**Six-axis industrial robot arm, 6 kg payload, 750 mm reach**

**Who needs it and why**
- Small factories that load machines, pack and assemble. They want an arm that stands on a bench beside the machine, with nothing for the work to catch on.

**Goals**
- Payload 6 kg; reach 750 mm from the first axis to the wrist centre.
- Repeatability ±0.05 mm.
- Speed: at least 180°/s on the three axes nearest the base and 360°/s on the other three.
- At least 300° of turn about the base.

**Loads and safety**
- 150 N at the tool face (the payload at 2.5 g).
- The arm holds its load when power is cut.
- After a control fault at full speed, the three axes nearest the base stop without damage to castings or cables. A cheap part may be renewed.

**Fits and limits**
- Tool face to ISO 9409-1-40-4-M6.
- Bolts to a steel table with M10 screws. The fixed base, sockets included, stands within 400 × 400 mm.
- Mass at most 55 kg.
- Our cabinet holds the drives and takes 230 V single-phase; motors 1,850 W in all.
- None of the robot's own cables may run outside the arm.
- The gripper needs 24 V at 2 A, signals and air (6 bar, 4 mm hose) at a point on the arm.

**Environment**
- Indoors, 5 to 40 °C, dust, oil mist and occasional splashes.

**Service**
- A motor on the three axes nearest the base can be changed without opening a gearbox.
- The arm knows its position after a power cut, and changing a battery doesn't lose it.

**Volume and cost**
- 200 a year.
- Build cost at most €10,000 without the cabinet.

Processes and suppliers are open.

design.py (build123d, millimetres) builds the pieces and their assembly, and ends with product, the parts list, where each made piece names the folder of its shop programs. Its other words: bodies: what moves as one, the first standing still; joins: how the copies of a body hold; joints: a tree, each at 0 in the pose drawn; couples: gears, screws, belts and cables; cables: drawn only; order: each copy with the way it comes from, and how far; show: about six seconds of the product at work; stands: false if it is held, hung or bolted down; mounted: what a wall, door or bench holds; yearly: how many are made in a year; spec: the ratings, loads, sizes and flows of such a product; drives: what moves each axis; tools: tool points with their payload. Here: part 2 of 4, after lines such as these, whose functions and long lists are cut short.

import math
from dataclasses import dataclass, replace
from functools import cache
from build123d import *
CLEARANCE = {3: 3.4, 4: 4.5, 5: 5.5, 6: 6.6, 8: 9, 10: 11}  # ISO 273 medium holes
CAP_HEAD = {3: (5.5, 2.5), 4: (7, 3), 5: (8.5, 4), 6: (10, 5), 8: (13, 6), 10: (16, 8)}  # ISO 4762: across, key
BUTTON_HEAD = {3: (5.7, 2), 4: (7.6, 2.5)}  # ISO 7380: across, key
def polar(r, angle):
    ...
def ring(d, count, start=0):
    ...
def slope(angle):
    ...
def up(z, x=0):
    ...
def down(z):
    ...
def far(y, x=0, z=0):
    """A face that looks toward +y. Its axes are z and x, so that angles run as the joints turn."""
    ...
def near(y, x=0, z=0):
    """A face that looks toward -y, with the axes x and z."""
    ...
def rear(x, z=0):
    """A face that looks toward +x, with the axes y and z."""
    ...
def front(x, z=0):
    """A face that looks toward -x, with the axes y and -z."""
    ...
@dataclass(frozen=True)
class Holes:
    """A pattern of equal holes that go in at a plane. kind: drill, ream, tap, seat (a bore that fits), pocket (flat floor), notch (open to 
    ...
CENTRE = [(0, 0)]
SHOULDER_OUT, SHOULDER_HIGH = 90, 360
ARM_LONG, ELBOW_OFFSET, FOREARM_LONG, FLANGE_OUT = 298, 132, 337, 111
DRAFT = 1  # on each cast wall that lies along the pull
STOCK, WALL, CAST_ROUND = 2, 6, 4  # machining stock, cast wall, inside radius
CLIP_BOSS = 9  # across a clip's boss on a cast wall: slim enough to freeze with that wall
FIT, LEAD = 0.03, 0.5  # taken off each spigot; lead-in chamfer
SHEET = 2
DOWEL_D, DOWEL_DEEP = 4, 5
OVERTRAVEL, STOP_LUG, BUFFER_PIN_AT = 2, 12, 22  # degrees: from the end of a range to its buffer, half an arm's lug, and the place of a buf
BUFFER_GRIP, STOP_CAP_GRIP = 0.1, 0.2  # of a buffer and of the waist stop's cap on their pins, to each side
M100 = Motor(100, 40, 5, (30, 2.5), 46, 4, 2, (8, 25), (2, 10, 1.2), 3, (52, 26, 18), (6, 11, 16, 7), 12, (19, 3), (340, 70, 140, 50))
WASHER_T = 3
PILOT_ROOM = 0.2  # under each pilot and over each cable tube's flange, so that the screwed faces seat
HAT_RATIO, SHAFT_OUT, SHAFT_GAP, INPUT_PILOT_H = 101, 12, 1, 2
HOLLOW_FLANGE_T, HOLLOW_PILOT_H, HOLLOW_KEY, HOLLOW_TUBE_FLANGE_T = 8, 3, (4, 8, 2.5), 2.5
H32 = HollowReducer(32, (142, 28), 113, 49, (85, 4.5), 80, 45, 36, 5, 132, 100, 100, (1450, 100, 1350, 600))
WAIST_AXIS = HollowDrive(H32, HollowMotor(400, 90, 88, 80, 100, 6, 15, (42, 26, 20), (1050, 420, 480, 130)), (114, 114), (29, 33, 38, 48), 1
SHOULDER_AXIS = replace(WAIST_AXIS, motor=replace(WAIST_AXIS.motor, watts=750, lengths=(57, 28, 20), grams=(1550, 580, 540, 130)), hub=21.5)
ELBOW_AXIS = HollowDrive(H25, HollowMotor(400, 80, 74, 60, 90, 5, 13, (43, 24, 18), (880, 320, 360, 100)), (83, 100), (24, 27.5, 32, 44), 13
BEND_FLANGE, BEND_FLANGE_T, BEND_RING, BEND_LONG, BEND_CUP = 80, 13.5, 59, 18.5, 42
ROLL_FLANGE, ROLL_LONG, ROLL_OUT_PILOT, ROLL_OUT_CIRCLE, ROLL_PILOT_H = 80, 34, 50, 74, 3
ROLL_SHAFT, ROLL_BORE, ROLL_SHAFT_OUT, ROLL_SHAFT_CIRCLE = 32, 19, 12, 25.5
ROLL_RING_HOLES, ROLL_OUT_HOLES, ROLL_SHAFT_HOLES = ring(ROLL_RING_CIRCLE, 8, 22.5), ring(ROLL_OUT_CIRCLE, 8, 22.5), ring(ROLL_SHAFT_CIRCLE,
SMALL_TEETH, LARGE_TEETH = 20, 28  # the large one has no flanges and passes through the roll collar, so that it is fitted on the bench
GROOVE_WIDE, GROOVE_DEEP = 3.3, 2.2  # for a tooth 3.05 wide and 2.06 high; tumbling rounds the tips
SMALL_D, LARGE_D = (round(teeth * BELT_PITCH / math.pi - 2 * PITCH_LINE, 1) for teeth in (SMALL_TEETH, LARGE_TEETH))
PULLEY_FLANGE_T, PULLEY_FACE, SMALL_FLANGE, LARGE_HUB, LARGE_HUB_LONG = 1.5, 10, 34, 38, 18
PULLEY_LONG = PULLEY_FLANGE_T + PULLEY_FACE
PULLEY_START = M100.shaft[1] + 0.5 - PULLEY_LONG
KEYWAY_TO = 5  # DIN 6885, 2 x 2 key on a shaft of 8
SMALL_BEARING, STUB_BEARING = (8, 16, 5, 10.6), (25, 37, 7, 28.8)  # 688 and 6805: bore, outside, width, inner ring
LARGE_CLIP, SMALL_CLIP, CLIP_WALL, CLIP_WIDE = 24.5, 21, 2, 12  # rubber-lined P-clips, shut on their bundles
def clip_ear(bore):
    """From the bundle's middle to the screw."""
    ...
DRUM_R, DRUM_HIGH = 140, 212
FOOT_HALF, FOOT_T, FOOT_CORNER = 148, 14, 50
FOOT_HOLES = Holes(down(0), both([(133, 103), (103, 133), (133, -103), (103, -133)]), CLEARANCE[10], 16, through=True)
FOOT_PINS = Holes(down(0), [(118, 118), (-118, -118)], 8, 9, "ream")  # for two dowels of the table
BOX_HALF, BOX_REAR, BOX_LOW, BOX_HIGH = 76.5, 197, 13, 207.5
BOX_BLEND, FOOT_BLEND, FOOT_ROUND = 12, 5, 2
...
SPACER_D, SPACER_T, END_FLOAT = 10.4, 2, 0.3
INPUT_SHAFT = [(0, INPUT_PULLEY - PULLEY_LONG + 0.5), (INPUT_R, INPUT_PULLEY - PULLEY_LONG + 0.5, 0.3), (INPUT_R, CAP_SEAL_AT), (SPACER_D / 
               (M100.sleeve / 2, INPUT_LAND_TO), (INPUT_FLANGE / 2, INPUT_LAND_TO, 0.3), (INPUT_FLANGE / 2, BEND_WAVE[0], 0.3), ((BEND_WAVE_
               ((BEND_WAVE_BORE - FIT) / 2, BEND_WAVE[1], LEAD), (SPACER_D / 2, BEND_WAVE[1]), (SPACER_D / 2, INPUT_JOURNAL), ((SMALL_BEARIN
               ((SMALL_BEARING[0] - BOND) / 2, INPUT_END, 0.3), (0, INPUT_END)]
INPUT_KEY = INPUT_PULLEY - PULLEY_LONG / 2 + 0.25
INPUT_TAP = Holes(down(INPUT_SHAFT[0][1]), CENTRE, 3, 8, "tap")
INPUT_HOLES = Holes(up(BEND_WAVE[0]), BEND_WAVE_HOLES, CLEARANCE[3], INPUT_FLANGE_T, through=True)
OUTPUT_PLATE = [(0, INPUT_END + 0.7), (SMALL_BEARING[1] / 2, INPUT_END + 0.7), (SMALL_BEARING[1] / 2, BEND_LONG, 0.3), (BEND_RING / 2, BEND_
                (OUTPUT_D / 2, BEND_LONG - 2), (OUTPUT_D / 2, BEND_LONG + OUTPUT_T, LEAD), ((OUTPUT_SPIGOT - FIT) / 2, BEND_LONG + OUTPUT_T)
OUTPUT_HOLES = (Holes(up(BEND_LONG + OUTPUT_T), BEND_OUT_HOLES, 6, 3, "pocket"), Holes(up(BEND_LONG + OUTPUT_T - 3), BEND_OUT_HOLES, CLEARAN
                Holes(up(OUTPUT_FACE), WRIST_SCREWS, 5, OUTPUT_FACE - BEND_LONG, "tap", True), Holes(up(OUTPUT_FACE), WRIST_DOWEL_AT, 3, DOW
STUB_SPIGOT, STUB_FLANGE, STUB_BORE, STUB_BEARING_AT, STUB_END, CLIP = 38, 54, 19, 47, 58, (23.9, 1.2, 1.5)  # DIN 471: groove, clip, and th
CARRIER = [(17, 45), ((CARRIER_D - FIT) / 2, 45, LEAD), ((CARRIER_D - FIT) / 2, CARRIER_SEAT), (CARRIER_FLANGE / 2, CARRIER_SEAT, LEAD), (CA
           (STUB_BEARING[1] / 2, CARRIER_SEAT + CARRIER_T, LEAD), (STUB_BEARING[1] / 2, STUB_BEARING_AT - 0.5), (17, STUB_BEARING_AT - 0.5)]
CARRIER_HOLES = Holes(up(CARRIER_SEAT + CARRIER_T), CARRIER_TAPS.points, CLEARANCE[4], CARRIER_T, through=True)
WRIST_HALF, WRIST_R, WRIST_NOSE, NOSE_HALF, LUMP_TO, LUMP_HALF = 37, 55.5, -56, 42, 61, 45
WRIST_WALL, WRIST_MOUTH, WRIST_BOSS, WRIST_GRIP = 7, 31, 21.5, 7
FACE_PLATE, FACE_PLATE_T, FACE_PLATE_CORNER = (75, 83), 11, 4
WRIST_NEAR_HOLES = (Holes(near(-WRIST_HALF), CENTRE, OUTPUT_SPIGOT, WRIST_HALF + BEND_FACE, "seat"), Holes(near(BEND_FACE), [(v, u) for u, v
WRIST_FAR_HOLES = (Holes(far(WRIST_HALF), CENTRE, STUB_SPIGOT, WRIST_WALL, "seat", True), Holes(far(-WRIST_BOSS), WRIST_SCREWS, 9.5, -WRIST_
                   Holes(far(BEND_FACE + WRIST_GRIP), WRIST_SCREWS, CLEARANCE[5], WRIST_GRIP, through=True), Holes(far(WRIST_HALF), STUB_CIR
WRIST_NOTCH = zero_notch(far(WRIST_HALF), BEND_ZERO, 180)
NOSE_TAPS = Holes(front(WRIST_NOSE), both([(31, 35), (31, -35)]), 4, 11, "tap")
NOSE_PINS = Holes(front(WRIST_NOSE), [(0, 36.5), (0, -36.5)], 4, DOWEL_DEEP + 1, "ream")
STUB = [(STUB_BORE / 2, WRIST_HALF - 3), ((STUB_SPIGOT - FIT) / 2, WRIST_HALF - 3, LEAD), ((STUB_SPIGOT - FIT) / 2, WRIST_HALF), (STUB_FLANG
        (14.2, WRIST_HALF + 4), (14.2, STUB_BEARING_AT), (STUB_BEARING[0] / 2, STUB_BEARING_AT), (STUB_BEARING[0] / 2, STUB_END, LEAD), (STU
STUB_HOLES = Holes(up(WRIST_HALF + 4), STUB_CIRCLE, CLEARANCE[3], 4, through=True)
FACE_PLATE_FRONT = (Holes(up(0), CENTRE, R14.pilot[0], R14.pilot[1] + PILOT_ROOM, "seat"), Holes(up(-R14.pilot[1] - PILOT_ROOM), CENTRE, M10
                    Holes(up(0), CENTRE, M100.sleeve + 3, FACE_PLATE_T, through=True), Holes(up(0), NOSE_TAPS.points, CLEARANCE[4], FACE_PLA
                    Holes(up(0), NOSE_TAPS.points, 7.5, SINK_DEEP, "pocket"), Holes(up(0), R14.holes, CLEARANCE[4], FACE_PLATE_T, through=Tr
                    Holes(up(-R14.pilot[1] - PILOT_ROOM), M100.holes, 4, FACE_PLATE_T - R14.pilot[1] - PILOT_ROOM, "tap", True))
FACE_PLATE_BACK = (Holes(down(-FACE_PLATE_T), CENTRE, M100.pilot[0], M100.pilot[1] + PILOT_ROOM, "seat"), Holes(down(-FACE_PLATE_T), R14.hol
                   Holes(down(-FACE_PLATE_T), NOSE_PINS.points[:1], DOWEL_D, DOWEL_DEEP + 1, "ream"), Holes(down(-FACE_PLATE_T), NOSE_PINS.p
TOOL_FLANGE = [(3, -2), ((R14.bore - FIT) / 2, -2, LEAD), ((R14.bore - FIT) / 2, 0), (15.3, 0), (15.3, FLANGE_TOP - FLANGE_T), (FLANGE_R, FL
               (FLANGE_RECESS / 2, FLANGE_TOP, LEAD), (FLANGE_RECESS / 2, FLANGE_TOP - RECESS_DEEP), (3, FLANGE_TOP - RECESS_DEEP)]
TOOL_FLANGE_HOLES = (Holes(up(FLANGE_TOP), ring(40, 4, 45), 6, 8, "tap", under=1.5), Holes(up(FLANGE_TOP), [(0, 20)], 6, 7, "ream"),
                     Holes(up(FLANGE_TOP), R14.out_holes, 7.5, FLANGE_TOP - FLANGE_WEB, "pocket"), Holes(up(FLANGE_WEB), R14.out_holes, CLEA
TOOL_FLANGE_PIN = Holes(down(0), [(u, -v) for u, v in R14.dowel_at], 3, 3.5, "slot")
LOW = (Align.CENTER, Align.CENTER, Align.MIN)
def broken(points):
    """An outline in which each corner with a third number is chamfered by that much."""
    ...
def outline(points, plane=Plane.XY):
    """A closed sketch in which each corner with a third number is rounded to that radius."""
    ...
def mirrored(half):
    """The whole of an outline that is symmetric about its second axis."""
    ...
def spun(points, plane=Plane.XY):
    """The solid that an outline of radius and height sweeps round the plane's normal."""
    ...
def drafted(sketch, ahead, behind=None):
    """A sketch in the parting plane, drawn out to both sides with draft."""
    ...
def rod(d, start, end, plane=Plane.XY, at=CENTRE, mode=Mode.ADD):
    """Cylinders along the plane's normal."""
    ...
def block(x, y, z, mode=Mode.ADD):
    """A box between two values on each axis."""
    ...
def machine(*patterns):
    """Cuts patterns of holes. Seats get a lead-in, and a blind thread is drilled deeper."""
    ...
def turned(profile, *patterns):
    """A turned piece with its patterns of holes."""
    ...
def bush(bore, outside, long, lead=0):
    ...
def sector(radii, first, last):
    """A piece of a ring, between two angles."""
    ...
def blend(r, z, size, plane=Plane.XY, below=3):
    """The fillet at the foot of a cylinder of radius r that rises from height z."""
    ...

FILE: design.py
def blended_plan(r, half, back, size, corner=0):
    """A round with a box toward +x, which blends into it."""
    with BuildSketch() as plan:
        Circle(r)
        Rectangle(back, 2 * half, align=(Align.MIN, Align.CENTER))
        fillet(plan.vertices().filter_by(lambda v: 0 < v.X < r and abs(v.Y) > 1), size)
        if corner:
            fillet(plan.vertices().group_by(Axis.X)[-1], corner)
    return plan.sketch


# ---------------------------------------------------------------- base: parted at y = 0


@cache
def base_skin():
    """The outside of the casting, with its machining stock."""
    rise, lean = FOOT_HALF * slope(DRAFT), FOOT_HALF * slope(DRAFT) / 2
    with BuildPart() as skin:
        rod(2 * DRUM_R, 0, DRUM_HIGH + 3 * STOCK)
        extrude(outline(mirrored([(0, -1), (FOOT_HALF, -1), (FOOT_HALF, DRUM_HIGH + STOCK), (0, DRUM_HIGH + STOCK + rise)]), Plane.YZ), FOOT_HALF, both=True, mode=Mode.INTERSECT)
        with BuildPart() as foot:
            extrude(outline(mirrored([(FOOT_HALF - lean, -FOOT_HALF, FOOT_CORNER), (FOOT_HALF + lean, 0), (FOOT_HALF - lean, FOOT_HALF, FOOT_CORNER)])), 2 * FOOT_T, both=True)
            section = mirrored([(FOOT_HALF + 1, -STOCK), (FOOT_HALF + 1, FOOT_T - lean), (0, FOOT_T + lean)])
            extrude(outline(section, Plane.YZ), 2 * FOOT_HALF, both=True, mode=Mode.INTERSECT)
            split(bisect_by=far(0))
            fillet(foot.edges().filter_by(lambda edge: edge.bounding_box().min.Z > 0 and edge.center().Y > 1), FOOT_ROUND)
            mirror(about=Plane.XZ)
        add(blend(DRUM_R, FOOT_T - lean, FOOT_BLEND))
        with BuildPart():
            add(drafted(outline([(100, BOX_LOW), (BOX_REAR, BOX_LOW, 2), (BOX_REAR, BOX_HIGH, 2), (100, BOX_HIGH)], Plane.XZ), BOX_HALF + BOX_BLEND))
            extrude(blended_plan(DRUM_R - 0.05, BOX_HALF, BOX_REAR + 1, BOX_BLEND), DRUM_HIGH, mode=Mode.INTERSECT)
    return skin.part


@cache
def base_room():
    """The cored room: the drum, the pedestal with the waist drive's seat, and the box with its bosses"""
    inner, top, under_rim, pilot = DRUM_R - WALL, DRUM_HIGH + 3 * STOCK, DRUM_HIGH - RIM_DEEP, H32.flange[0] / 2 - STOCK
    under_seat, bore = WAIST_SEAT - SEAT_T - STOCK, PEDESTAL_R - WALL
    with BuildPart() as room:
        add(spun([(0, -3 * STOCK), (bore, -3 * STOCK), (bore, under_seat, 3), (SEAT_OPENING / 2, under_seat), (SEAT_OPENING / 2, WAIST_SEAT + STOCK), (pilot, WAIST_SEAT + STOCK),
                  (pilot, PEDESTAL_HIGH), (PEDESTAL_R, PEDESTAL_HIGH, 1), (PEDESTAL_R, FLOOR_T, 3), (inner, FLOOR_T, CAST_ROUND), (inner, under_rim - 8, CAST_ROUND),
                  (RIM_R, under_rim), (RIM_R, top), (0, top)]))
        with BuildPart() as box:
            block((90, BOX_REAR - BOX_REAR_WALL), (WALL - BOX_HALF, BOX_HALF - WALL), (BOX_LOW + WALL + 1, BOX_HIGH - WALL - 1))
            fillet(box.edges(), CAST_ROUND)
            rod(2 * DRUM_R + 4, under_rim - 12, top, mode=Mode.SUBTRACT)
        for side in (1, -1):
            low, high = sorted((PANEL_SEAM + side * PANEL_BAR / 2, side * PANEL_OPENING[1] / 2))
            extrude(outline(mirrored([(PANEL_OPENING[0] / 2, low, 6), (PANEL_OPENING[0] / 2, high, 6)]), PANEL), 12, both=True)
        with BuildSketch(rear(bore - 10, FLOOR_T + 1 + BUNDLE_WINDOW[1] / 2)):
            RectangleRounded(*BUNDLE_WINDOW, 10)
        extrude(amount=WALL + 15)
        rod(LEAD_WINDOW, bore - 10, PEDESTAL_R + 5, rear(0, LEAD_WINDOW_AT).rotated((0, 0, WAIST_CLOCK)))
        x, y, z = EARTH_BOSS.from_local_coords(EARTH_AT)
        block((x - 16, x), (y - 5, BOX_HALF), (z - 5, z + 5), Mode.SUBTRACT)
        x, y, z = BASE_CLIP_TAP.places()[0].position
        with BuildPart(mode=Mode.SUBTRACT):
            block((bore - 10, x), (y - 7, 8), (z - CLIP_BOSS / 2, z + CLIP_BOSS / 2))
            rod(2 * bore + 2, 0, WAIST_SEAT, mode=Mode.SUBTRACT)
        rod(STOP_PIN[0] + 14, STOP_PIN_FOOT - 7, BOX_HIGH, at=STOP_SINK.points, mode=Mode.SUBTRACT)
    return room.part


def panel_recess():
    with BuildSketch(PANEL) as recess:
        RectangleRounded(PANEL_SIZE[0] + 1, PANEL_SIZE[1] + 1, PANEL_CORNER + 0.5)
    return recess.sketch


def make_base():
    with BuildPart() as base:
        add(base_skin())
        add(base_room(), mode=Mode.SUBTRACT)
        for face in (down(0), up(DRUM_HIGH)):
            split(bisect_by=face, keep=Keep.BOTTOM)
        extrude(panel_recess(), 5, mode=Mode.SUBTRACT)
        machine(FOOT_HOLES, FOOT_PINS, BOTTOM_RECESS, BOTTOM_TAPS, WAIST_SEAL_SEAT, WAIST_PILOT, WAIST_HOLES, WAIST_SPOTS, WAIST_PIN, STOP_SINK, STOP_SEAT, BASE_NOTCH)
        machine(PANEL_TAPS, BASE_CLIP_TAP, *BASE_EARTH)
    return base.part


def make_bottom_plate():
    with BuildPart() as plate:
        with BuildSketch():
            Circle(BOTTOM_D / 2)
            with Locations(*BOTTOM_TAPS.points):
                Circle(CLEARANCE[4] / 2, mode=Mode.SUBTRACT)
        extrude(amount=SHEET)
    return plate.part


def panel_half(side):
    """What fills the recess above (1) or below (-1) the seam, with its screw holes."""
    with BuildSketch() as half:
        add(outline(mirrored([(PANEL_SIZE[0] / 2, v, r) for v, r in ((PANEL_SEAM + side * 0.5, 1), (side * PANEL_SIZE[1] / 2, PANEL_CORNER))[::side]])))
        with Locations(*PANEL_TAPS.points):
            Circle(CLEARANCE[4] / 2, mode=Mode.SUBTRACT)
    return half.sketch


def panel_blank():
    with BuildSketch() as blank:
        add(panel_half(-1))
        for place, d in ((EARTH_STUD, CLEARANCE[4]), *[(size[0], size[3] + 0.7) for size in (POWER_SOCKET, SIGNAL_SOCKET)], *[(port, PORT_HOLE) for port in BASE_PORTS]):
            with Locations(place):
                Circle(d / 2, mode=Mode.SUBTRACT)
    return blank.sketch


def make_connector_plate():
    with BuildPart() as plate:
        extrude(panel_blank(), PANEL_T)
        machine(SOCKET_TAPS)
    return plate.part


def make_battery_lid():
    """It carries the battery board, so that the cell is changed with the encoders plugged in and the motors' socket left in place"""
    with BuildPart() as lid:
        extrude(panel_half(1), PANEL_T)
        machine(STANDOFF_HOLES)
    return lid.part


def make_battery_board():
    with BuildPart() as board:
        with BuildSketch():
            Rectangle(*BOARD_SIZE)
            with Locations(*BOARD_HOLES):
                Circle(1.6, mode=Mode.SUBTRACT)
            with Locations(CELL_AT), Locations(*CELL_PEGS):
                Circle(CELL_PEG / 2, mode=Mode.SUBTRACT)
        extrude(amount=BOARD_T)
    return board.part


def make_waist_plate():
    return turned(WAIST_PLATE, *PLATE_HOLES, PLATE_PIN)


# ---------------------------------------------------------------- turret: parted at y = 0


def post_top(x, inset=0):
    """The height of the post's sloping top."""
    return SHOULDER_HIGH + (POST_TOP_R - inset) / math.cos(math.radians(POST_SLOPE)) - (x + SHOULDER_OUT) * slope(POST_SLOPE)


def post(inset, low):
    """The post with its sloping, chamfered top, which runs into the barrel."""
    crest = -SHOULDER_OUT + POST_TOP_R * math.sin(math.radians(POST_SLOPE))
    with BuildPart() as solid:
        rod(2 * (POST_R - inset), low, post_top(-2 * POST_R))
        top = Plane((0, 0, post_top(0, inset - 0.2)), (0, 1, 0), (math.sin(math.radians(POST_SLOPE)), 0, math.cos(math.radians(POST_SLOPE))))
        split(bisect_by=top, keep=Keep.BOTTOM)
        chamfer(solid.edges().filter_by(GeomType.ELLIPSE), POST_CHAMFER - inset / 2)
        side = [(-100, low - 5), (100, low - 5), (100, post_top(100, inset)), (crest, post_top(crest, inset)), (-100, SHOULDER_HIGH)]
        add(drafted(outline(side, Plane.XZ), POST_R + 2), mode=Mode.INTERSECT)
    return solid.part


def hood(inset, low, foot):
    """The round-backed, chamfered housing behind the post."""
    back, half, high, bevel = HOOD_REAR - inset, HOOD_HALF - inset, HOOD_HIGH - inset, HOOD_CHAMFER - inset / 2

    def plan(z, grow):
        corner = (back + grow - (half + grow) * slope(DRAFT), half + grow, HOOD_CORNER - inset + grow)
        return outline([(50, -half - grow), (corner[0], -corner[1], corner[2]), (back + grow, 0), corner, (50, half + grow)], up(z))

    with BuildPart() as solid:
        loft([plan(low, foot * (POST_FOOT[1] - low)), plan(POST_FOOT[1], 0), plan(high - bevel, 0), plan(high + 1, -bevel - 1)], ruled=True)
        extrude(outline(mirrored([(2 * half, low - 1), (2 * half, high - 2 * half * slope(DRAFT)), (0, high)]), Plane.YZ), 2 * back, mode=Mode.INTERSECT)
    return solid.part


def hood_blend(low):
    side, knee = HOOD_HALF - 0.05, HOOD_HIGH - HOOD_CHAMFER
    with BuildPart() as solid:
        extrude(up(low) * blended_plan(POST_R - 0.05, side, POST_R + HOOD_BLEND, HOOD_BLEND), knee - low)
        extrude(outline(mirrored([(side + 2 * HOOD_BLEND, low - 1), (side + 2 * HOOD_BLEND, knee - 2 * HOOD_BLEND - 1), (side - 1, knee)]), Plane.YZ), HOOD_REAR, mode=Mode.INTERSECT)
    return solid.part


def barrel(r, near_end, far_end, plane):
    return spun([(0, near_end), (r + near_end * slope(DRAFT), near_end), (r, 0), (r - far_end * slope(DRAFT), far_end), (0, far_end)], plane)


@cache
def turret_skin():
    rise, low = DRUM_R * slope(DRAFT), TABLE_HIGH - 4
    flare = POST_FOOT[0] / (POST_FOOT[1] - TABLE_HIGH + 1)
    with BuildPart() as skin:
        with BuildSketch(up(TABLE_LOW - 3 * STOCK)) as table:
            Circle(DRUM_R)
            SlotCenterPoint((-DRUM_R, 0), (LUG_HALF - LUG_TO, 0), 2 * LUG_HALF)
            fillet(table.vertices().filter_by(lambda v: -DRUM_R < v.X < 1 - DRUM_R), 6)
        extrude(amount=30)
        section = mirrored([(0, TABLE_LOW - STOCK - rise), (DRUM_R + 1, TABLE_LOW - STOCK), (DRUM_R + 1, TABLE_HIGH - rise), (0, TABLE_HIGH)])
        extrude(outline(section, Plane.YZ), LUG_TO + 1, both=True, mode=Mode.INTERSECT)
        fillet(skin.edges().filter_by(lambda edge: edge.bounding_box().min.Z > low and abs(edge.center().Y) > 1), TABLE_ROUND)
        add(spun([(0, low), (POST_R + flare * (POST_FOOT[1] - low), low), (POST_R - flare, POST_FOOT[1] + 1), (0, POST_FOOT[1] + 1)]))
        add(post(0, low))
        add(hood(0, low, flare))
        add(hood_blend(low))
        add(barrel(BARREL_R, BARREL_NEAR - STOCK, BARREL_FAR + STOCK, SHOULDER))
    return skin.part


def seat_and_pocket(opening, seat, thick, pilot, pocket, outside, plane):
    """The cast ring that seats a reducer, and the wall that shuts its pocket off, with their machining stock."""
    top, rim = seat + pilot.depth + STOCK, seat + pilot.depth + pocket.depth + 4 * STOCK
    return spun([(opening / 2, seat - thick), (outside, seat - thick, 3), (outside, rim), (pocket.d / 2 - STOCK, rim), (pocket.d / 2 - STOCK, top), (pilot.d / 2 - STOCK, top),
                 (pilot.d / 2 - STOCK, seat + STOCK), (opening / 2, seat + STOCK)], plane)


@cache
def turret_room():
    """The cored room, with the shoulder reducer's seat and pocket, and the bosses for cover and clamp"""
    low, (r, angle) = TABLE_LOW - 3 * STOCK, RING_CLAMP_SCREW
    with BuildPart() as room:
        add(post(WALL, low))
        add(hood(WALL - 1, low, -slope(HOOD_ROOM_TAPER)))
        rod(BARREL_BORE, BARREL_NEAR - 2 * STOCK, BARREL_FAR + 2 * STOCK, SHOULDER)
        add(seat_and_pocket(SEAT_OPENING, SHOULDER_SEAT, SEAT_T, SHOULDER_PILOT, SHOULDER_POCKET, BARREL_BORE / 2 + WALL - 1, SHOULDER), mode=Mode.SUBTRACT)
        rod(15, 3 * STOCK, -20, SHOULDER_CAP_TAPS.plane, SHOULDER_CAP_TAPS.points, Mode.SUBTRACT)
        with BuildSketch(SHOULDER.offset(RING_CLAMP_SEAT)):
            SlotCenterPoint(polar(r + 8, angle), polar(r, angle), CLIP_BOSS)
        extrude(amount=14, mode=Mode.SUBTRACT)
    return room.part


def make_turret():
    with BuildPart() as turret:
        add(turret_skin())
        add(turret_room(), mode=Mode.SUBTRACT)
        split(bisect_by=up(TABLE_LOW), keep=Keep.TOP)
        rod(2 * BARREL_R, BARREL_FAR, BARREL_FAR + 2 * STOCK, SHOULDER, mode=Mode.SUBTRACT)
        rod(2 * BARREL_R, BARREL_NEAR, BARREL_NEAR - 2 * STOCK, SHOULDER, mode=Mode.SUBTRACT)
        machine(TABLE_PILOT, TABLE_TAPS, TABLE_PIN, TABLE_NOTCH, SHOULDER_POCKET, SHOULDER_PILOT, SHOULDER_TAPS, SHOULDER_PIN, TURRET_NOTCH, SHOULDER_CAP_TAPS, RING_CLAMP_TAP)
    return turret.part


def cap_bell(cap, inset, low):
    knee, r = cap.high - cap.chamfer[1] - inset / 2, cap.r - inset
    edge = CAST_ROUND if inset else EDGE_ROUND
    return spun([(0, low), (r - low * slope(DRAFT), low), (r - knee * slope(DRAFT), knee, edge), (cap.r - cap.chamfer[0] - inset / 2, cap.high - inset, edge), (0, cap.high - inset)])


def cap_scallops(cap, wall, floor):
    """Takes the four recesses for the screw heads off, from a floor upward."""
    r = cap.scallop[0] / 2 + wall
    with Locations(*[(u, v, floor) for u, v in ring(2 * cap.scallop[1], 4)]):
        Cone(r - 0.5, r - 0.5 + 2 * cap.high * slope(DRAFT), cap.high + 10, align=LOW, mode=Mode.SUBTRACT)


def cap_skin(cap):
    """A round cover as cast, parted at its rim."""
    with BuildPart() as skin:
        add(cap_bell(cap, 0, -STOCK))
        cap_scallops(cap, 0, cap.seat)
    return skin.part


def cap_room(cap):
    """The cored room, with a boss under each recess"""
    with BuildPart() as room:
        add(cap_bell(cap, CAP_WALL, -2 * STOCK))
        cap_scallops(cap, CAP_WALL - 0.5, cap.seat - CAP_WALL if cap.seat > 10 else -3 * STOCK)
        rod(11, -3 * STOCK, cap.seat, at=cap.holes.points, mode=Mode.SUBTRACT)
    return room.part


def round_cover(cap):
    with BuildPart() as cover:
        add(cap_skin(cap))
        add(cap_room(cap), mode=Mode.SUBTRACT)
        split(bisect_by=Plane.XY, keep=Keep.TOP)
        machine(cap.holes)
    return cover.part


def make_shoulder_cover():
    return round_cover(SHOULDER_CAP)


def make_elbow_cover():
    return round_cover(ELBOW_CAP)


# ---------------------------------------------------------------- upper arm: parted at y = ARM_PARTING


def arm_hollow_centre():
    """The centre of the arc that waists the arm: along the arm, and across it."""
    a, b = ARM_HOLLOW_R + ROOT_R, ARM_HOLLOW_R + TOP_R
    along = (a * a - b * b + ARM_LONG ** 2) / (2 * ARM_LONG)
    return along, math.sqrt(a * a - along * along)


def arm_outline(inset, plane):
    """Both round ends and the hollow arcs between them; the arm runs along the plane's first axis."""
    centre, top = Vector(*arm_hollow_centre()), Vector(ARM_LONG, 0)
    start, end = centre.normalized() * (ROOT_R - inset), top + (centre - top).normalized() * (TOP_R - inset)
    waist = centre - Vector(0, ARM_HOLLOW_R + inset)
    flip = lambda p: (p.X, -p.Y)
    with BuildSketch(plane) as sketch:
        with BuildLine():
            ThreePointArc(start, (inset - ROOT_R, 0), flip(start))
            ThreePointArc(flip(start), flip(waist), flip(end))
            ThreePointArc(flip(end), (ARM_LONG + TOP_R - inset, 0), end)
            ThreePointArc(end, waist, start)
        make_face()
    return sketch.sketch


def arm_cover_screws():
    along, across = arm_hollow_centre()
    flanks = [(u, across - math.sqrt((ARM_HOLLOW_R + ARM_SCREW_INSET) ** 2 - (u - along) ** 2)) for u in (50, 140, 230)]
    ends = [polar(ROOT_R - ARM_SCREW_INSET, 135), (ARM_LONG + polar(TOP_R - ARM_SCREW_INSET, 50)[0], polar(TOP_R - ARM_SCREW_INSET, 50)[1])]
    return [(u, side * v) for u, v in flanks + ends for side in (1, -1)]


ARM_COVER_TAPS = Holes(ARM_BACK, arm_cover_screws(), 4, 7.2, "tap")


def beyond(crank):
    """All that lies on the far side of a cranked face."""
    with BuildPart() as solid:
        extrude(outline([*crank, (200, crank[-1][1]), (200, crank[0][1])], Plane.YZ), 2 * ROOT_R, both=True)
    return solid.part


@cache
def arm_skin():
    with BuildPart() as skin:
        add(drafted(arm_outline(0, far(ARM_PARTING)), 60, 45))
        add(beyond(ARM_NEAR), mode=Mode.INTERSECT)
        cranked = skin.faces().filter_by(lambda face: face.normal_at().Y < -0.9).edges()
        fillet([edge for edge in cranked if edge.geom_type != GeomType.LINE], EDGE_ROUND)
        split(bisect_by=ARM_BACK.offset(STOCK), keep=Keep.BOTTOM)
        for hub in ARM_HUBS:
            root, r = far(hub.wall + 1, 0, hub.z), hub.drive.reducer.output / 2
            with BuildSketch(root):
                Circle(r + 0.5)
            extrude(amount=hub.face - STOCK - hub.wall - 1, taper=DRAFT)
            with BuildSketch(root) as lug:
                add(sector((r - 1, hub.stop.radii[1] + 0.5 - LUG_GAP), hub.lug - STOP_LUG, hub.lug + STOP_LUG))
                fillet(lug.vertices().filter_by(lambda v: abs(v.Y) > 1), 1.5)
            extrude(amount=hub.lug_end - hub.wall - 1, taper=DRAFT)
    return skin.part


@cache
def arm_room():
    """The cable channel, with its shut middle, the bosses for screws, clips and earth, and the cover's lip with its two ribs"""
    with BuildPart() as room:
        extrude(arm_outline(WALL + 0.5, far(60)), 120)
        split(bisect_by=ARM_BACK.offset(-ARM_LIP_T), keep=Keep.BOTTOM)
        add(beyond(ARM_WEB), mode=Mode.INTERSECT)
        extrude(arm_outline(ARM_LIP, ARM_BACK.offset(-ARM_LIP_T - 1)), ARM_LIP_T + 1 + 2 * STOCK)
        with BuildSketch(ARM_BACK.offset(-WALL)):
            with Locations((sum(ARM_BOX) / 2, 0)):
                Rectangle(ARM_BOX[1] - ARM_BOX[0], 2 * ROOT_R)
        extrude(amount=WALL + 3 * STOCK, mode=Mode.SUBTRACT)
        for hub in ARM_HUBS:
            seat, r = hub.spot_face, hub.drive.reducer.out_circle / 2
            add(spun([(r - 6, -10), (seat.d / 2 - 0.5, -10), (seat.d / 2 - 0.5, 0), (r - 6, 0)], seat.plane), mode=Mode.SUBTRACT)
        for end, inward in ((-ROOT_R, 1), (ARM_LONG + TOP_R, -1)):
            block((-ARM_RIB[0] / 2, ARM_RIB[0] / 2), (60, 2 * ARM_FAR), (end, end + inward * ARM_RIB[1]), Mode.SUBTRACT)
        for z, y in ARM_CLIPS:
            block((-8, clip_ear(SMALL_CLIP) + 7), (60, y), (z - 7, z + 7), Mode.SUBTRACT)
        rod(12, 0, -30, ARM_EARTH_BOSS, mode=Mode.SUBTRACT)
    return room.part


def make_upper_arm():
    with BuildPart() as arm:
        add(arm_skin())
        add(arm_room(), mode=Mode.SUBTRACT)
        split(bisect_by=ARM_BACK, keep=Keep.BOTTOM)
        for hub in ARM_HUBS:
            machine(*hub.outside, hub.spot_face)
        machine(*ARM_NOTCHES, *ARM_CLIP_TAPS, *ARM_EARTH, ARM_COVER_TAPS)
    return arm.part


def make_arm_cover():
    with BuildPart() as cover:
        extrude(arm_outline(ARM_COVER_INSET, Plane.XY), SHEET)
        rod(CLEARANCE[4], 0, SHEET, at=ARM_COVER_TAPS.points, mode=Mode.SUBTRACT)
    return cover.part


def stop_blank(stop):
    return bush(2 * stop.radii[0], 2 * stop.radii[1], stop.thick + stop.high, LEAD)


def stop_ring(stop):
    with BuildPart() as piece:
        add(turned(stop_blank(stop)))
        with BuildSketch(up(stop.thick)):
            Circle(stop.radii[1] + 1)
            add(sector((1, stop.radii[1] + 2), -stop.anchor, stop.anchor), mode=Mode.SUBTRACT)
        extrude(amount=stop.high, mode=Mode.SUBTRACT)
        machine(*stop.holes, stop.pins)
    return piece.part


def make_shoulder_stop():
    return stop_ring(SHOULDER_STOP)


def make_elbow_stop():
    return stop_ring(ELBOW_STOP)


def buffer_outline(stop):
    return sector(stop.buffer_radii, stop.anchor, stop.buffer_end)


def buffer_hole(stop):
    return Holes(up(stop.high), stop.pins.points[:1], DOWEL_D - 2 * BUFFER_GRIP, stop.high, through=True)


def buffer(stop):
    """An arc of hard polyurethane, pushed on to its pin; turned over, it serves the anchor's other side. After an overrun at full speed it is renewed with its pin."""
    with BuildPart() as piece:
        extrude(buffer_outline(stop), stop.high)
        machine(buffer_hole(stop))
    return piece.part


def make_shoulder_buffer():
    """53 long, of 12 x 20: an overrun at full speed shortens it by about a third."""
    return buffer(SHOULDER_STOP)


def make_elbow_buffer():
    """43 long, of 9.5 x 12: an overrun at full speed shortens it by about a third."""
    return buffer(ELBOW_STOP)

# ---------------------------------------------------------------- elbow housing: parted at y = 0

ROLL_AXIS = rear(0, ELBOW_OFFSET)


def head_section(inset, plane, over=0):
    """The box's section: chamfered above, and narrowing toward the elbow."""
    half = [(HEAD_LOW_HALF - over * (HEAD_HALF - HEAD_LOW_HALF) / (HEAD_KNEE - HEAD_LOW), HEAD_LOW - over), (HEAD_HALF, HEAD_KNEE), (HEAD_HALF, HEAD_TOP - HEAD_CHAMFER), (HEAD_HALF - HEAD_CHAMFER - over, HEAD_TOP + over)]
    with BuildSketch(plane) as section:
        Polygon(*mirrored(half), align=None)
        if inset:
            offset(amount=-inset, kind=Kind.INTERSECTION)
            fillet(section.vertices(), CAST_ROUND + 2)
        else:
            fillet(section.vertices().filter_by(lambda v: abs(v.X) > HEAD_HALF - 1), EDGE_ROUND)
    return section.sketch


def elbow_block(inset, beyond=0):
    """The chamfered block that joins the box to the barrel; its chamfers may run on beyond its sides."""
    r, knee = KNUCKLE_R - 1.5, Vector(BLOCK_FRONT, BLOCK_KNEE)
    touch = polar(r, math.degrees(math.atan2(knee.Y, knee.X) + math.acos(r / knee.length)))
    with BuildSketch(Plane.XZ) as side:
        Polygon((BLOCK_FRONT, BLOCK_TOP), (knee.X, knee.Y), touch, (0, -r + 4), (r, 0), (r, BLOCK_TOP), align=None)
        if inset:
            offset(amount=-inset, kind=Kind.INTERSECTION)
    bevel = BLOCK_CHAMFER - inset / 2
    with BuildPart() as solid:
        add(drafted(side.sketch, BLOCK_HALF - inset - bevel))
        for face in solid.faces().filter_by(Plane.XZ):
            extrude(face, bevel + beyond, taper=45)
    return solid.part


def nose_cone(inset):
    tip = HEAD_FRONT - 2 * STOCK
    r = COLLAR_R - 2 * STOCK * slope(NOSE_SLOPE) - inset / math.cos(math.radians(NOSE_SLOPE))
    return spun([(0, tip), (r, tip), (r + 80 * slope(NOSE_SLOPE), tip + 80), (r + 80 * slope(NOSE_SLOPE), 2 * HEAD_REAR), (0, 2 * HEAD_REAR)], ROLL_AXIS)


@cache
def elbow_skin():
    ahead, behind = HEAD_FRONT - STOCK - 1, HEAD_REAR + STOCK + 1
    with BuildPart() as skin:
        extrude(head_section(0, Plane.YZ, 2), 130, both=True)
        side = [(ahead, HEAD_CHIN), (BLOCK_FRONT + 15, HEAD_CHIN), (0, HEAD_LOW), (behind, HEAD_LOW), (behind, HEAD_TOP), (ahead, HEAD_TOP)]
        add(drafted(outline(side, Plane.XZ), HEAD_HALF + 1), mode=Mode.INTERSECT)
        add(nose_cone(0), mode=Mode.INTERSECT)
        add(elbow_block(0))
        add(barrel(KNUCKLE_R, KNUCKLE_NEAR - STOCK, KNUCKLE_FAR + STOCK, far(0)))
        with BuildPart():
            for side in (far(0), near(0)):
                add(blend(KNUCKLE_R - (BLOCK_HALF + KNUCKLE_BLEND + 1) * slope(DRAFT), BLOCK_HALF, KNUCKLE_BLEND, side))
            add(elbow_block(0, KNUCKLE_BLEND + 1), mode=Mode.INTERSECT)
    return skin.part


@cache
def elbow_room():
    """The cored room, with the elbow drive's seat and the bosses for covers and clip"""
    ahead, behind = HEAD_FRONT + HEAD_FRONT_WALL, HEAD_REAR + 3 * STOCK
    with BuildPart() as room:
        extrude(head_section(WALL, Plane.YZ), 130, both=True)
        side = [(ahead, HEAD_CHIN + WALL + 1, CAST_ROUND), (BLOCK_FRONT + 18, HEAD_CHIN + WALL + 1), (0, 0), (behind, 0), (behind, HEAD_TOP), (ahead, HEAD_TOP)]
        extrude(outline(side, Plane.XZ), HEAD_HALF, both=True, mode=Mode.INTERSECT)
        add(nose_cone(WALL), mode=Mode.INTERSECT)
        add(elbow_block(WALL))
        rod(KNUCKLE_BORE, KNUCKLE_NEAR - 2 * STOCK, KNUCKLE_FAR + 2 * STOCK, far(0))
        rod(COLLAR_SPIGOT - 2 * STOCK, HEAD_FRONT - 3 * STOCK, ahead + 5, ROLL_AXIS)
        add(seat_and_pocket(ELBOW_OPENING, ELBOW_SEAT, ELBOW_SEAT_T, ELBOW_PILOT, ELBOW_POCKET, ELBOW_POCKET.d / 2 + WALL - 1, far(0)), mode=Mode.SUBTRACT)
        rod(12, 3 * STOCK, -20, ELBOW_CAP_TAPS.plane, ELBOW_CAP_TAPS.points, Mode.SUBTRACT)
        rod(13, 4 * STOCK, -17, TAIL_TAPS.plane, TAIL_TAPS.points, Mode.SUBTRACT)
        x, y, z = HEAD_CLIP_TAP.places()[0].position
        block((x - 14, x), (-HEAD_HALF, y + 6), (z - CLIP_BOSS / 2, z + CLIP_BOSS / 2), Mode.SUBTRACT)
    return room.part


def make_elbow_housing():
    with BuildPart() as housing:
        add(elbow_skin())
        add(elbow_room(), mode=Mode.SUBTRACT)
        for face in (front(HEAD_FRONT), rear(HEAD_REAR), far(KNUCKLE_FAR), near(KNUCKLE_NEAR)):
            split(bisect_by=face, keep=Keep.BOTTOM)
        machine(ELBOW_POCKET, ELBOW_PILOT, ELBOW_TAPS, ELBOW_PIN, ELBOW_NOTCH, ELBOW_CAP_TAPS, COLLAR_SEAT, COLLAR_TAPS, TAIL_TAPS, HEAD_CLIP_TAP)
    return housing.part


DOME = up(0).shift_origin((0, ELBOW_OFFSET, 0))


def tail_skin():
    """The elbow's rear cap as cast, parted at its rim."""
    with BuildPart() as skin:
        extrude(head_section(0, up(-STOCK)), STOCK + TAIL_T - TAIL_CHAMFER, taper=2 * DRAFT)
        extrude(skin.faces().sort_by(Axis.Z)[-1], TAIL_CHAMFER, taper=45)
        add(spun([(0, TAIL_T), (DOME_R, TAIL_T), (DOME_TOP_R, DOME_HIGH, 3), (0, DOME_HIGH)], DOME))
    return skin.part


def tail_room():
    """The cored room, with the screws' bosses"""
    with BuildPart() as room:
        extrude(head_section(WALL, up(-2 * STOCK)), 2 * STOCK + TAIL_T - CAP_WALL, taper=12)
        add(spun([(0, 0), (DOME_R - 2, 0), (DOME_TOP_R - 3, DOME_HIGH - CAP_WALL, CAST_ROUND), (0, DOME_HIGH - CAP_WALL)], DOME))
        rod(11.5, -3 * STOCK, TAIL_T, at=TAIL_TAPS.points, mode=Mode.SUBTRACT)
    return room.part


def make_rear_cap():
    with BuildPart() as cap:
        add(tail_skin())
        add(tail_room(), mode=Mode.SUBTRACT)
        split(bisect_by=Plane.XY, keep=Keep.TOP)
        machine(TAIL_SINKS, TAIL_HOLES, PORT_HOLES)
    return cap.part


def make_roll_collar():
    return turned(COLLAR, *COLLAR_HOLES, COLLAR_NOTCH, PILLAR_TAPS)


GUIDE_TUBE = [(TUBE_BORE / 2, -TUBE_LONG, 0.4), (TUBE_D / 2, -TUBE_LONG, 0.3), (TUBE_D / 2, 0), (ROLL_OUT_PILOT / 2 - 0.1, 0), (ROLL_OUT_PILOT / 2 - 0.1, TUBE_FLANGE_T - PILOT_ROOM, LEAD),
              (TUBE_LAND / 2, TUBE_FLANGE_T - PILOT_ROOM), (TUBE_LAND / 2, TUBE_FLANGE_T + TUBE_SQUEEZE), (TUBE_BORE / 2, TUBE_FLANGE_T + TUBE_SQUEEZE, 1)]


def make_guide_tube():
    return turned(GUIDE_TUBE)


# ---------------------------------------------------------------- forearm: parted at z = 0


def keyhole(r, half, end, plane):
    """A round end at axis 5 that necks into a straight limb."""
    with BuildSketch(plane) as sketch:
        Circle(r)
        Rectangle(end, 2 * half, align=(Align.MIN, Align.CENTER))
        fillet(sketch.vertices().filter_by(lambda v: 0 < v.X < r and abs(v.Y) > 1), FORK_NECK)
    return sketch.sketch


def taper_at(x):
    """Half the fork's width where it narrows toward its root."""
    return FORK_HALF - (x - TAPER_FROM) * slope(TAPER_ANGLE)


@cache
def fork_skin():
    side, disc = FORK_HALF + STOCK + 1, FORK_ROOT - ROOT_DISC_T
    knee = TAPER_FROM - (side - FORK_HALF) / slope(TAPER_ANGLE)
    with BuildPart() as skin:
        extrude(keyhole(FORK_R, FORK_HIGH, FORK_ROOT, Plane.XZ), side + 1, both=True)
        add(spun([(0, CONE_FROM), (FORK_HIGH - 1, CONE_FROM), (ROOT_DISC_R - 0.5, FORK_ROOT), (0, FORK_ROOT)], rear(0)))
        plan = [(-FORK_R - 5, side), (knee, side), (FORK_ROOT + 3, taper_at(FORK_ROOT + 3))]
        add(drafted(outline([*[(x, -y) for x, y in plan], *reversed(plan)]), ROOT_DISC_R + 1), mode=Mode.INTERSECT)
        with BuildPart():
            rod(2 * ROOT_DISC_R, disc - 5, FORK_ROOT + 5, rear(0))
            add(drafted(outline([(disc - 0.5, -side), (FORK_ROOT + STOCK + 1, -side), (FORK_ROOT + STOCK + 1, side), (disc - 0.5, side)]), ROOT_DISC_R + 1), mode=Mode.INTERSECT)
        with BuildPart(mode=Mode.SUBTRACT) as gap:
            wide, top = GAP_HALF + 60 * slope(DRAFT), FORK_HIGH - CROTCH_CHAMFER
            extrude(outline(mirrored([(wide, -60), (GAP_HALF, 0), (wide, 60)]), Plane.YZ), CONE_FROM, both=True)
            crotch = [(CROTCH + top * slope(DRAFT), top), (CROTCH + 60 - top, 60), (-60, 60)]
            extrude(outline([(CROTCH, 0), *crotch, *[(x, -z) for x, z in reversed(crotch)]], Plane.XZ), FORK_HALF, both=True, mode=Mode.INTERSECT)
            fillet(gap.edges().filter_by(lambda edge: edge.center().X > CROTCH and abs(edge.center().Y) > 1 and abs(edge.center().Z) < 59), CROTCH_BLEND)
    return skin.part


@cache
def fork_room():
    """The cored room: a pocket in each cheek, and the window across for the bend motor"""
    half, end, out = FORK_HIGH - FORK_WALL, FORK_ROOT - FORK_ROOT_WALL, FORK_HALF + 3 * STOCK
    with BuildPart() as room:
        for side in (1, -1):
            extrude(keyhole(FORK_R - FORK_WALL, half, CONE_FROM, near(side * CHEEK_FLOOR)), -side * (out - CHEEK_FLOOR))
        rod(BEND_FLANGE + 8, -CHEEK_BOSS, CHEEK_BOSS, far(0), mode=Mode.SUBTRACT)
        window = [(CROTCH + WALL, FORK_HIGH - CROTCH_CHAMFER - 2, CAST_ROUND), (CROTCH + CROTCH_CHAMFER + 2, half + 0.2, CAST_ROUND), (end, half + 0.2, CAST_ROUND)]
        extrude(outline([*[(x, -z, r) for x, z, r in window], *reversed(window)], Plane.XZ), out, both=True)
        with BuildPart():
            add(spun([(0, CONE_FROM), (half - 2, CONE_FROM), (ROOT_DISC_R - 10, end - 3, CAST_ROUND), (0, end - 3)], rear(0)))
            block((0, FORK_ROOT), (-30, 30), (-FORK_R, FORK_R), Mode.INTERSECT)
        rod(BEND_BORE.d - 2 * STOCK, -GAP_HALF + 1, -out, far(0))
        rod(CARRIER_D - 2 * STOCK, GAP_HALF - 1, out, far(0))
        rod(ROOT_WAY, end - 5, FORK_ROOT + 3 * STOCK, rear(0))
        for side in (1, -1):
            rod(11, side * 30, side * (out + 1), near(0), COVER_SCREWS, Mode.SUBTRACT)
            rod(12, side * 26, side * (out + 1), near(0), COVER_ROOT_SCREWS, Mode.SUBTRACT)
            block((LEDGE_FROM, LEDGE_TO), (-BEND_MOTOR_FACE - STOCK, LEDGE_T - BEND_MOTOR_FACE), (side * LEDGE_HALF, side * FORK_R), Mode.SUBTRACT)
        block((CHEEK_CLAMP[0] - 6, CHEEK_CLAMP[0] + 6), (GAP_HALF, CHEEK_CLAMP[1]), (-8, 23), Mode.SUBTRACT)
    return room.part


def ledge_face():
    """What is milled off the ledges to seat the motor plate."""
    with BuildSketch(near(-BEND_MOTOR_FACE, (LEDGE_FROM + LEDGE_TO) / 2)) as face:
        RectangleRounded(LEDGE_TO - LEDGE_FROM + 14, 2 * MOTOR_PLATE_EAR + 3, 6.5)
    return face.sketch


def make_forearm_fork():
    with BuildPart() as fork:
        add(fork_skin())
        add(fork_room(), mode=Mode.SUBTRACT)
        for face in (rear(FORK_ROOT), far(FORK_HALF), near(-FORK_HALF)):
            split(bisect_by=face, keep=Keep.BOTTOM)
        extrude(ledge_face(), 2 * STOCK, mode=Mode.SUBTRACT)
        machine(*cheek_holes(-1), *cheek_holes(1), *CHEEK_RECESSES, BEND_FLANGE_SEAT, BEND_BORE, CARRIER_BORE, BEND_TAPS, CARRIER_TAPS, LEDGE_TAPS, CHEEK_CLAMP_TAP, CHEEK_NOTCH)
        machine(*ROOT_HOLES, ROOT_GROMMET, ROOT_NOTCH)
    return fork.part


def is_corner(solid, edge):
    """Whether the two faces of an edge meet at an angle."""
    first, second = (face.normal_at(edge @ 0.5) for face in solid.faces() if edge in face.edges())
    return first.get_angle(second) > 10


def cover_form(wall):
    """The side cover's outer form, or the form inside it: a chamfered plate with a raised middle, which slopes in toward the root."""
    (y0, r0, h0), (y1, r1, h1) = COVER_ROWS
    ramp = Plane((COVER_SLOPE_FROM, COVER_RAISED[-1][0], 0), (0, 0, 1), (math.cos(math.radians(TAPER_ANGLE)), -math.sin(math.radians(TAPER_ANGLE)), 0))
    row = lambda y, r, h, inset, grow=0: keyhole(r - inset + grow, h - inset + grow, COVER_END - wall + grow, near(y - wall))
    rim, fall = wall and COVER_RIM, (y1 - y0) / (h0 - h1)
    with BuildPart() as form:
        loft([row(y0 - COVER_SKIRT, r0, h0, rim, COVER_SKIRT * slope(DRAFT)), row(y0 + rim * fall, r0, h0, rim), row(y1, r1, h1, 0, -0.1)], ruled=True)
        loft([row(y, r, h, wall / 3, -1) for y, r, h in COVER_RAISED], ruled=True)
        if not wall:
            fillet(form.edges().filter_by(Plane.XZ).filter_by(lambda edge: edge.center().Y > y0 + 1 and edge.center().X < COVER_END - 5), COVER_ROUND)
        extrude(outline(mirrored([(h1, wall * 1.1), (h1 + 20, wall * 1.1 + 20 * fall), (h1 + 20, 150)]), ramp), 400, both=True, mode=Mode.INTERSECT)
        if wall:
            fillet(form.edges().filter_by(lambda edge: edge.center().Y > y0 - COVER_SKIRT).filter_by(lambda edge: is_corner(form.part, edge)), COVER_INSIDE_ROUND)
    return form.part


def cover_seam():
    """All that lies inside the face on which the cover meets the fork."""
    end = COVER_END + 30
    with BuildPart() as inside:
        extrude(outline([(-90, 0), (end, 0), (end, taper_at(end) + COVER_GAP), (TAPER_FROM + COVER_GAP / slope(TAPER_ANGLE), FORK_HALF), (-90, FORK_HALF)]), 90, both=True)
    return inside.part


# the screws' places, the foot of their bosses, and their seats
COVER_BOSSES = ((COVER_SCREWS, FORK_HALF, COVER_SEAT), (COVER_ROOT_SCREWS, COVER_ROOT_SEAT, COVER_ROOT_SEAT + COVER_ROOT_GRIP))


def cover_pins(points, y, d, long, mode=Mode.ADD):
    """Cones that widen outward, from y on."""
    with Locations(*cheek(1, y, points, d, long).places()):
        Cone(d / 2, d / 2 + long * slope(DRAFT), long, align=LOW, mode=mode)


def make_forearm_cover():
    """One moulding serves both cheeks; it is drawn on the far one."""
    with BuildPart() as cover:
        add(cover_form(0))
        add(cover_seam(), mode=Mode.SUBTRACT)
        add(cover_form(COVER_WALL), mode=Mode.SUBTRACT)
        with BuildPart():
            for points, foot, _ in COVER_BOSSES:
                cover_pins(points, foot, COVER_BOSS, 15)
            add(cover_form(0), mode=Mode.INTERSECT)
        for points, foot, seat in COVER_BOSSES:
            machine(cheek(1, seat, points, CLEARANCE[3], seat - foot))
            cover_pins(points, seat, COVER_SINK, 15, Mode.SUBTRACT)
    return cover.part


# ---------------------------------------------------------------- wrist: parted at y = 0


@cache
def wrist_skin():
    with BuildSketch(Plane.XZ) as side:
        Circle(WRIST_R)
        with Locations((WRIST_NOSE - STOCK - 1, 0)):
            Rectangle(-WRIST_NOSE, 2 * NOSE_HALF, align=(Align.MIN, Align.CENTER))
        Rectangle(LUMP_TO, 2 * LUMP_HALF, align=(Align.MIN, Align.CENTER))
        fillet(side.vertices().filter_by(lambda v: abs(v.X) > 20 and v.X > WRIST_NOSE), 3)
    return drafted(side.sketch, WRIST_HALF + STOCK)


@cache
def wrist_room():
    """The cored room for the tool motor"""
    half = WRIST_HALF - WRIST_WALL
    with BuildPart() as room:
        with BuildSketch(Plane.XZ) as side:
            Circle(WRIST_R - WRIST_WALL)
            Rectangle(LUMP_TO - WALL, 2 * (LUMP_HALF - WALL), align=(Align.MIN, Align.CENTER))
            fillet(side.vertices().filter_by(lambda v: v.X > 20), CAST_ROUND + 1)
        extrude(amount=half, both=True)
        fillet(room.edges().filter_by(Plane.XZ), 3)
        with BuildSketch(front(WRIST_NOSE - 3 * STOCK)):
            RectangleRounded(2 * half - 2, 2 * WRIST_MOUTH, CAST_ROUND)
        extrude(amount=WRIST_NOSE)
        rod(STUB_SPIGOT - 2 * STOCK, 0, WRIST_HALF + 2 * STOCK, far(0))
        add(spun([(0, -WRIST_HALF), (30, -WRIST_HALF), (22, -WRIST_BOSS), (0, -WRIST_BOSS)], far(0)), mode=Mode.SUBTRACT)
    return room.part


def make_wrist_body():
    with BuildPart() as wrist:
        add(wrist_skin())
        add(wrist_room(), mode=Mode.SUBTRACT)
        for face in (front(WRIST_NOSE), far(WRIST_HALF), near(-WRIST_HALF)):
            split(bisect_by=face, keep=Keep.BOTTOM)
        machine(*WRIST_NEAR_HOLES, *WRIST_FAR_HOLES, WRIST_NOTCH, NOSE_TAPS, NOSE_PINS)
    return wrist.part


def face_plate_outline():
    with BuildSketch() as sketch:
        RectangleRounded(*FACE_PLATE, FACE_PLATE_CORNER)
    return sketch.sketch


def make_wrist_plate():
    with BuildPart() as plate:
        extrude(face_plate_outline(), -FACE_PLATE_T)
        machine(*FACE_PLATE_FRONT, *FACE_PLATE_BACK)
    return plate.part


def make_tool_flange():
    return turned(TOOL_FLANGE, *TOOL_FLANGE_HOLES, TOOL_FLANGE_PIN)


CLIP_AT = STUB_BEARING_AT + STUB_BEARING[2]


def make_wrist_stub():
    with BuildPart() as stub:
        add(spun(broken(STUB)))
        add(spun([(r, CLIP_AT + z) for r, z in bush(CLIP[0], STUB_FLANGE, CLIP[2])]), mode=Mode.SUBTRACT)
        machine(STUB_HOLES)
    return stub.part


def make_bearing_carrier():
    return turned(CARRIER, CARRIER_HOLES)


def make_input_cap():
    return turned(INPUT_CAP, INPUT_CAP_HOLES)


def make_output_plate():
    return turned(OUTPUT_PLATE, *OUTPUT_HOLES)


def keyseat(shaft, key, z):
    """A DIN 6885 form A key's outline, on the floor of its seat in a shaft of that diameter."""
    with BuildSketch(rear(shaft / 2 - key[2], z)) as seat:
        SlotOverall(key[1], key[0], rotation=90)
    return seat.sketch


def make_input_shaft():
    with BuildPart() as shaft:
        add(spun(broken(INPUT_SHAFT)))
        extrude(keyseat(M100.shaft[0], M100.key, INPUT_KEY), M100.key[2], mode=Mode.SUBTRACT)
        machine(INPUT_TAP, INPUT_HOLES)
    return shaft.part


SPACER = bush(SMALL_BEARING[0] + 0.1, SPACER_D, SPACER_T)


def make_bearing_spacer():
    return turned(SPACER)


# ---------------------------------------------------------------- made pieces of the drives


def adapter_profile(drive):
    """The ring between reducer and motor, which centres on the pilots of both."""
    (nose, flange), back, bore, pilot = (d / 2 for d in drive.adapter), -drive.adapter_t, drive.motor.pilot / 2, drive.reducer.pilot[0] / 2
    outside = [(flange, back + HOLLOW_FLANGE_T, LEAD), (nose, back + HOLLOW_FLANGE_T)] if flange > nose else []
    recess = [(pilot, -INPUT_PILOT_H - PILOT_ROOM), (bore, -INPUT_PILOT_H - PILOT_ROOM)] if pilot > bore else []
    return [(bore, back, LEAD), (flange, back, LEAD), *outside, (nose, 0, LEAD), (pilot, 0, LEAD), *recess]


def adapter_taps(reducer):
    return Holes(down(0), ring(reducer.adapter_circle, 4), reducer.bolt, 2 * reducer.bolt, "tap", True)


def adapter_holes(drive):
    """The counterbores and holes for its own screws, and the motor's threads."""
    face, motor, screws, through = down(-drive.adapter_t), drive.motor, adapter_taps(drive.reducer), drive.adapter[1] > drive.adapter[0]
    grip = drive.screw - 1.5 * screws.d
    return (Holes(face, screws.points, CAP_HEAD[screws.d][0] + 0.5, drive.adapter_t - grip, "pocket"), Holes(face, screws.points, CLEARANCE[screws.d], drive.adapter_t, through=True),
            Holes(face, motor.holes, motor.bolt, HOLLOW_FLANGE_T if through else 14, "tap", through))


def make_large_adapter():
    """It serves both waist and shoulder."""
    return turned(adapter_profile(WAIST_AXIS), *adapter_holes(WAIST_AXIS))


def make_elbow_adapter():
    return turned(adapter_profile(ELBOW_AXIS), *adapter_holes(ELBOW_AXIS))


COUPLING_WALL, COUPLING_GAP = 6, 0.5


def coupling_profile(drive):
    """The keyed sleeve over both hollow shafts. It stays on the motor's, which is drawn out through the cover with it."""
    shaft = drive.reducer.shaft
    return [(r, z + HOLLOW_PILOT_H + COUPLING_GAP, *edge) for r, z, *edge in bush(shaft, shaft + 2 * COUPLING_WALL - 2, drive.adapter_t - HOLLOW_PILOT_H - INPUT_PILOT_H - 2 * COUPLING_GAP, LEAD)]


def coupling_keyway(drive):
    return drive.reducer.shaft / 2 + HOLLOW_KEY[0] - HOLLOW_KEY[2] + 0.3


def motor_key_at(drive):
    return (HOLLOW_PILOT_H + drive.motor.shaft) / 2


def coupling_tap(drive):
    return Holes(far(drive.reducer.shaft / 2 + COUPLING_WALL - 1, 0, motor_key_at(drive)), CENTRE, 4, COUPLING_WALL, "tap", True)


def coupling(drive):
    with BuildPart() as piece:
        add(turned(coupling_profile(drive), coupling_tap(drive)))
        block((0, coupling_keyway(drive)), (-HOLLOW_KEY[0] / 2, HOLLOW_KEY[0] / 2), (0, drive.adapter_t), Mode.SUBTRACT)
    return piece.part


def make_large_coupling():
    return coupling(WAIST_AXIS)


def make_elbow_coupling():
    return coupling(ELBOW_AXIS)


def tube_profile(drive):
    """It lies in the driven link's hub, which shuts its flange in, runs in the motor's rear cap, and keeps the harness off the spinning shafts."""
    (bore, outside, nose, flange), seat = (d / 2 for d in drive.tube), drive.reducer.length + drive.reducer.pilot[1]
    face, top = seat + HOLLOW_TUBE_FLANGE_T - PILOT_ROOM, drive.reducer.length + drive.hub
    return [(bore, drive.back, 1), (outside, drive.back, 0.3), (outside, seat), (flange, seat), (flange, face, LEAD), (nose - 0.1, face), (nose - 0.1, top, LEAD), (bore, top, 2.5)]


def make_waist_tube():
    return turned(tube_profile(WAIST_AXIS))


def make_shoulder_tube():
    return turned(tube_profile(SHOULDER_AXIS))


def make_elbow_tube():
    return turned(tube_profile(ELBOW_AXIS))


SHAFT_END = M100.shaft[1] + 0.5  # of the pulley or wave generator on a small motor's shaft
SMALL_SLEEVE = bush(M100.shaft[0], M100.sleeve, PULLEY_START - M100.pilot[1], 0.3)
SMALL_END_WASHER = bush(CLEARANCE[M100.end_tap], M100.shaft[0] + 8, WASHER_T)


def make_small_sleeve():
    return turned(SMALL_SLEEVE)


def make_small_end_washer():
    return turned(SMALL_END_WASHER)

SMALL_PULLEY = [(M100.shaft[0] / 2, 0, 0.3), (SMALL_FLANGE / 2, 0), (SMALL_FLANGE / 2, PULLEY_FLANGE_T), (SMALL_D / 2, PULLEY_FLANGE_T), (SMALL_D / 2, PULLEY_LONG), (M100.shaft[0] / 2, PULLEY_LONG)]
LARGE_TOP = LARGE_HUB_LONG + PULLEY_LONG
LARGE_PULLEY = [(ROLL_BORE / 2, 0), (ROLL_SHAFT / 2, 0), (ROLL_SHAFT / 2, -2, LEAD), (LARGE_HUB / 2, -2), (LARGE_HUB / 2, LARGE_HUB_LONG), (LARGE_D / 2, LARGE_HUB_LONG),
                (LARGE_D / 2, LARGE_TOP, LEAD), (ROLL_BORE / 2, LARGE_TOP)]
LARGE_PULLEY_HOLES = Holes(up(LARGE_TOP), ROLL_SHAFT_HOLES, CLEARANCE[3], LARGE_TOP, through=True)


def groove_centre(d):
    return d / 2 - GROOVE_DEEP + GROOVE_WIDE / 2


def belt_grooves(d, teeth, top):
    with BuildSketch(up(top)) as grooves:
        with PolarLocations(groove_centre(d) + 2, teeth):
            SlotCenterToCenter(4, GROOVE_WIDE)
    return grooves.sketch


def make_small_pulley():
    with BuildPart() as pulley:
        add(spun(broken(SMALL_PULLEY)))
        extrude(belt_grooves(SMALL_D, SMALL_TEETH, PULLEY_LONG), -PULLEY_FACE, mode=Mode.SUBTRACT)
        block((0, KEYWAY_TO), (-M100.key[0] / 2, M100.key[0] / 2), (0, PULLEY_LONG), Mode.SUBTRACT)
    return pulley.part


def make_large_pulley():
    with BuildPart() as pulley:
        add(spun(broken(LARGE_PULLEY)))
        extrude(belt_grooves(LARGE_D, LARGE_TEETH, LARGE_TOP), -PULLEY_LONG, mode=Mode.SUBTRACT)
        machine(LARGE_PULLEY_HOLES)
    return pulley.part


def make_small_pulley_flange():
    return turned(bush(CLEARANCE[3], SMALL_FLANGE, PULLEY_FLANGE_T))


def motor_plate_blank():
    half, ear, start, end = MOTOR_PLATE_HALF, MOTOR_PLATE_EAR, SLOTS_ALONG[0] - 9.5, SLOTS_ALONG[1] + 9.5
    side = [(-half + 3, half, 4), (start, half, 2), (start, ear, 3), (end, ear, 3)]
    with BuildSketch() as blank:
        add(outline([*[(x, -y, r) for x, y, r in side], *reversed(side)]))
        Circle(M100.pilot[0] / 2 + 0.15, mode=Mode.SUBTRACT)
        with Locations(*[(x, y) for x in SLOTS_ALONG for y in (SLOTS_ACROSS, -SLOTS_ACROSS)]):
            SlotCenterToCenter(SLOT_TRAVEL, CLEARANCE[4], mode=Mode.SUBTRACT)
    return blank.sketch


def make_motor_plate():
    with BuildPart() as plate:
        extrude(motor_plate_blank(), MOTOR_PLATE_T)
        machine(MOTOR_PLATE_TAPS)
    return plate.part


# ---------------------------------------------------------------- bought pieces
# Balls and the teeth of belts and reducers are left out, crossed rollers are drawn as one ring, lip seals have their fitted sizes, ring terminals are plain rings, and cable clamps are drawn shut

RUN = 0.05  # running clearance inside a bought unit


@cache
def screw(d, long, button=False):
    """An ISO 4762 cap screw or an ISO 7380 button head screw."""
    across, key = (BUTTON_HEAD if button else CAP_HEAD)[d]
    high = 0.55 * d if button else d
    head = [(across / 2, 0), (across / 2, 0.08 * d), (0.46 * across, 0.22 * d), (0.21 * across, high)] if button else [(across / 2, 0), (across / 2, high, 0.1 * d)]
    with BuildPart() as piece:
        add(spun(broken([(0, -long), (d / 2, -long, 0.1 * d), (d / 2, 0), *head, (0, high)])))
        with BuildSketch(up(high)):
            RegularPolygon(key / 2, 6, major_radius=False)
        extrude(amount=-0.55 * high, mode=Mode.SUBTRACT)
    return piece.part


@cache
def dowel(d, long):
    return turned([(0, 0), (d / 2, 0, d / 10), (d / 2, long, d / 10), (0, long)])


@cache
def plain_ring(bore, outside, long):
    return turned(bush(bore, outside, long))


def bearing_inner(size):
    return plain_ring(size[0], size[3], size[2])


def bearing_outer(size):
    return plain_ring(size[3] + 2 * RUN, size[1], size[2])
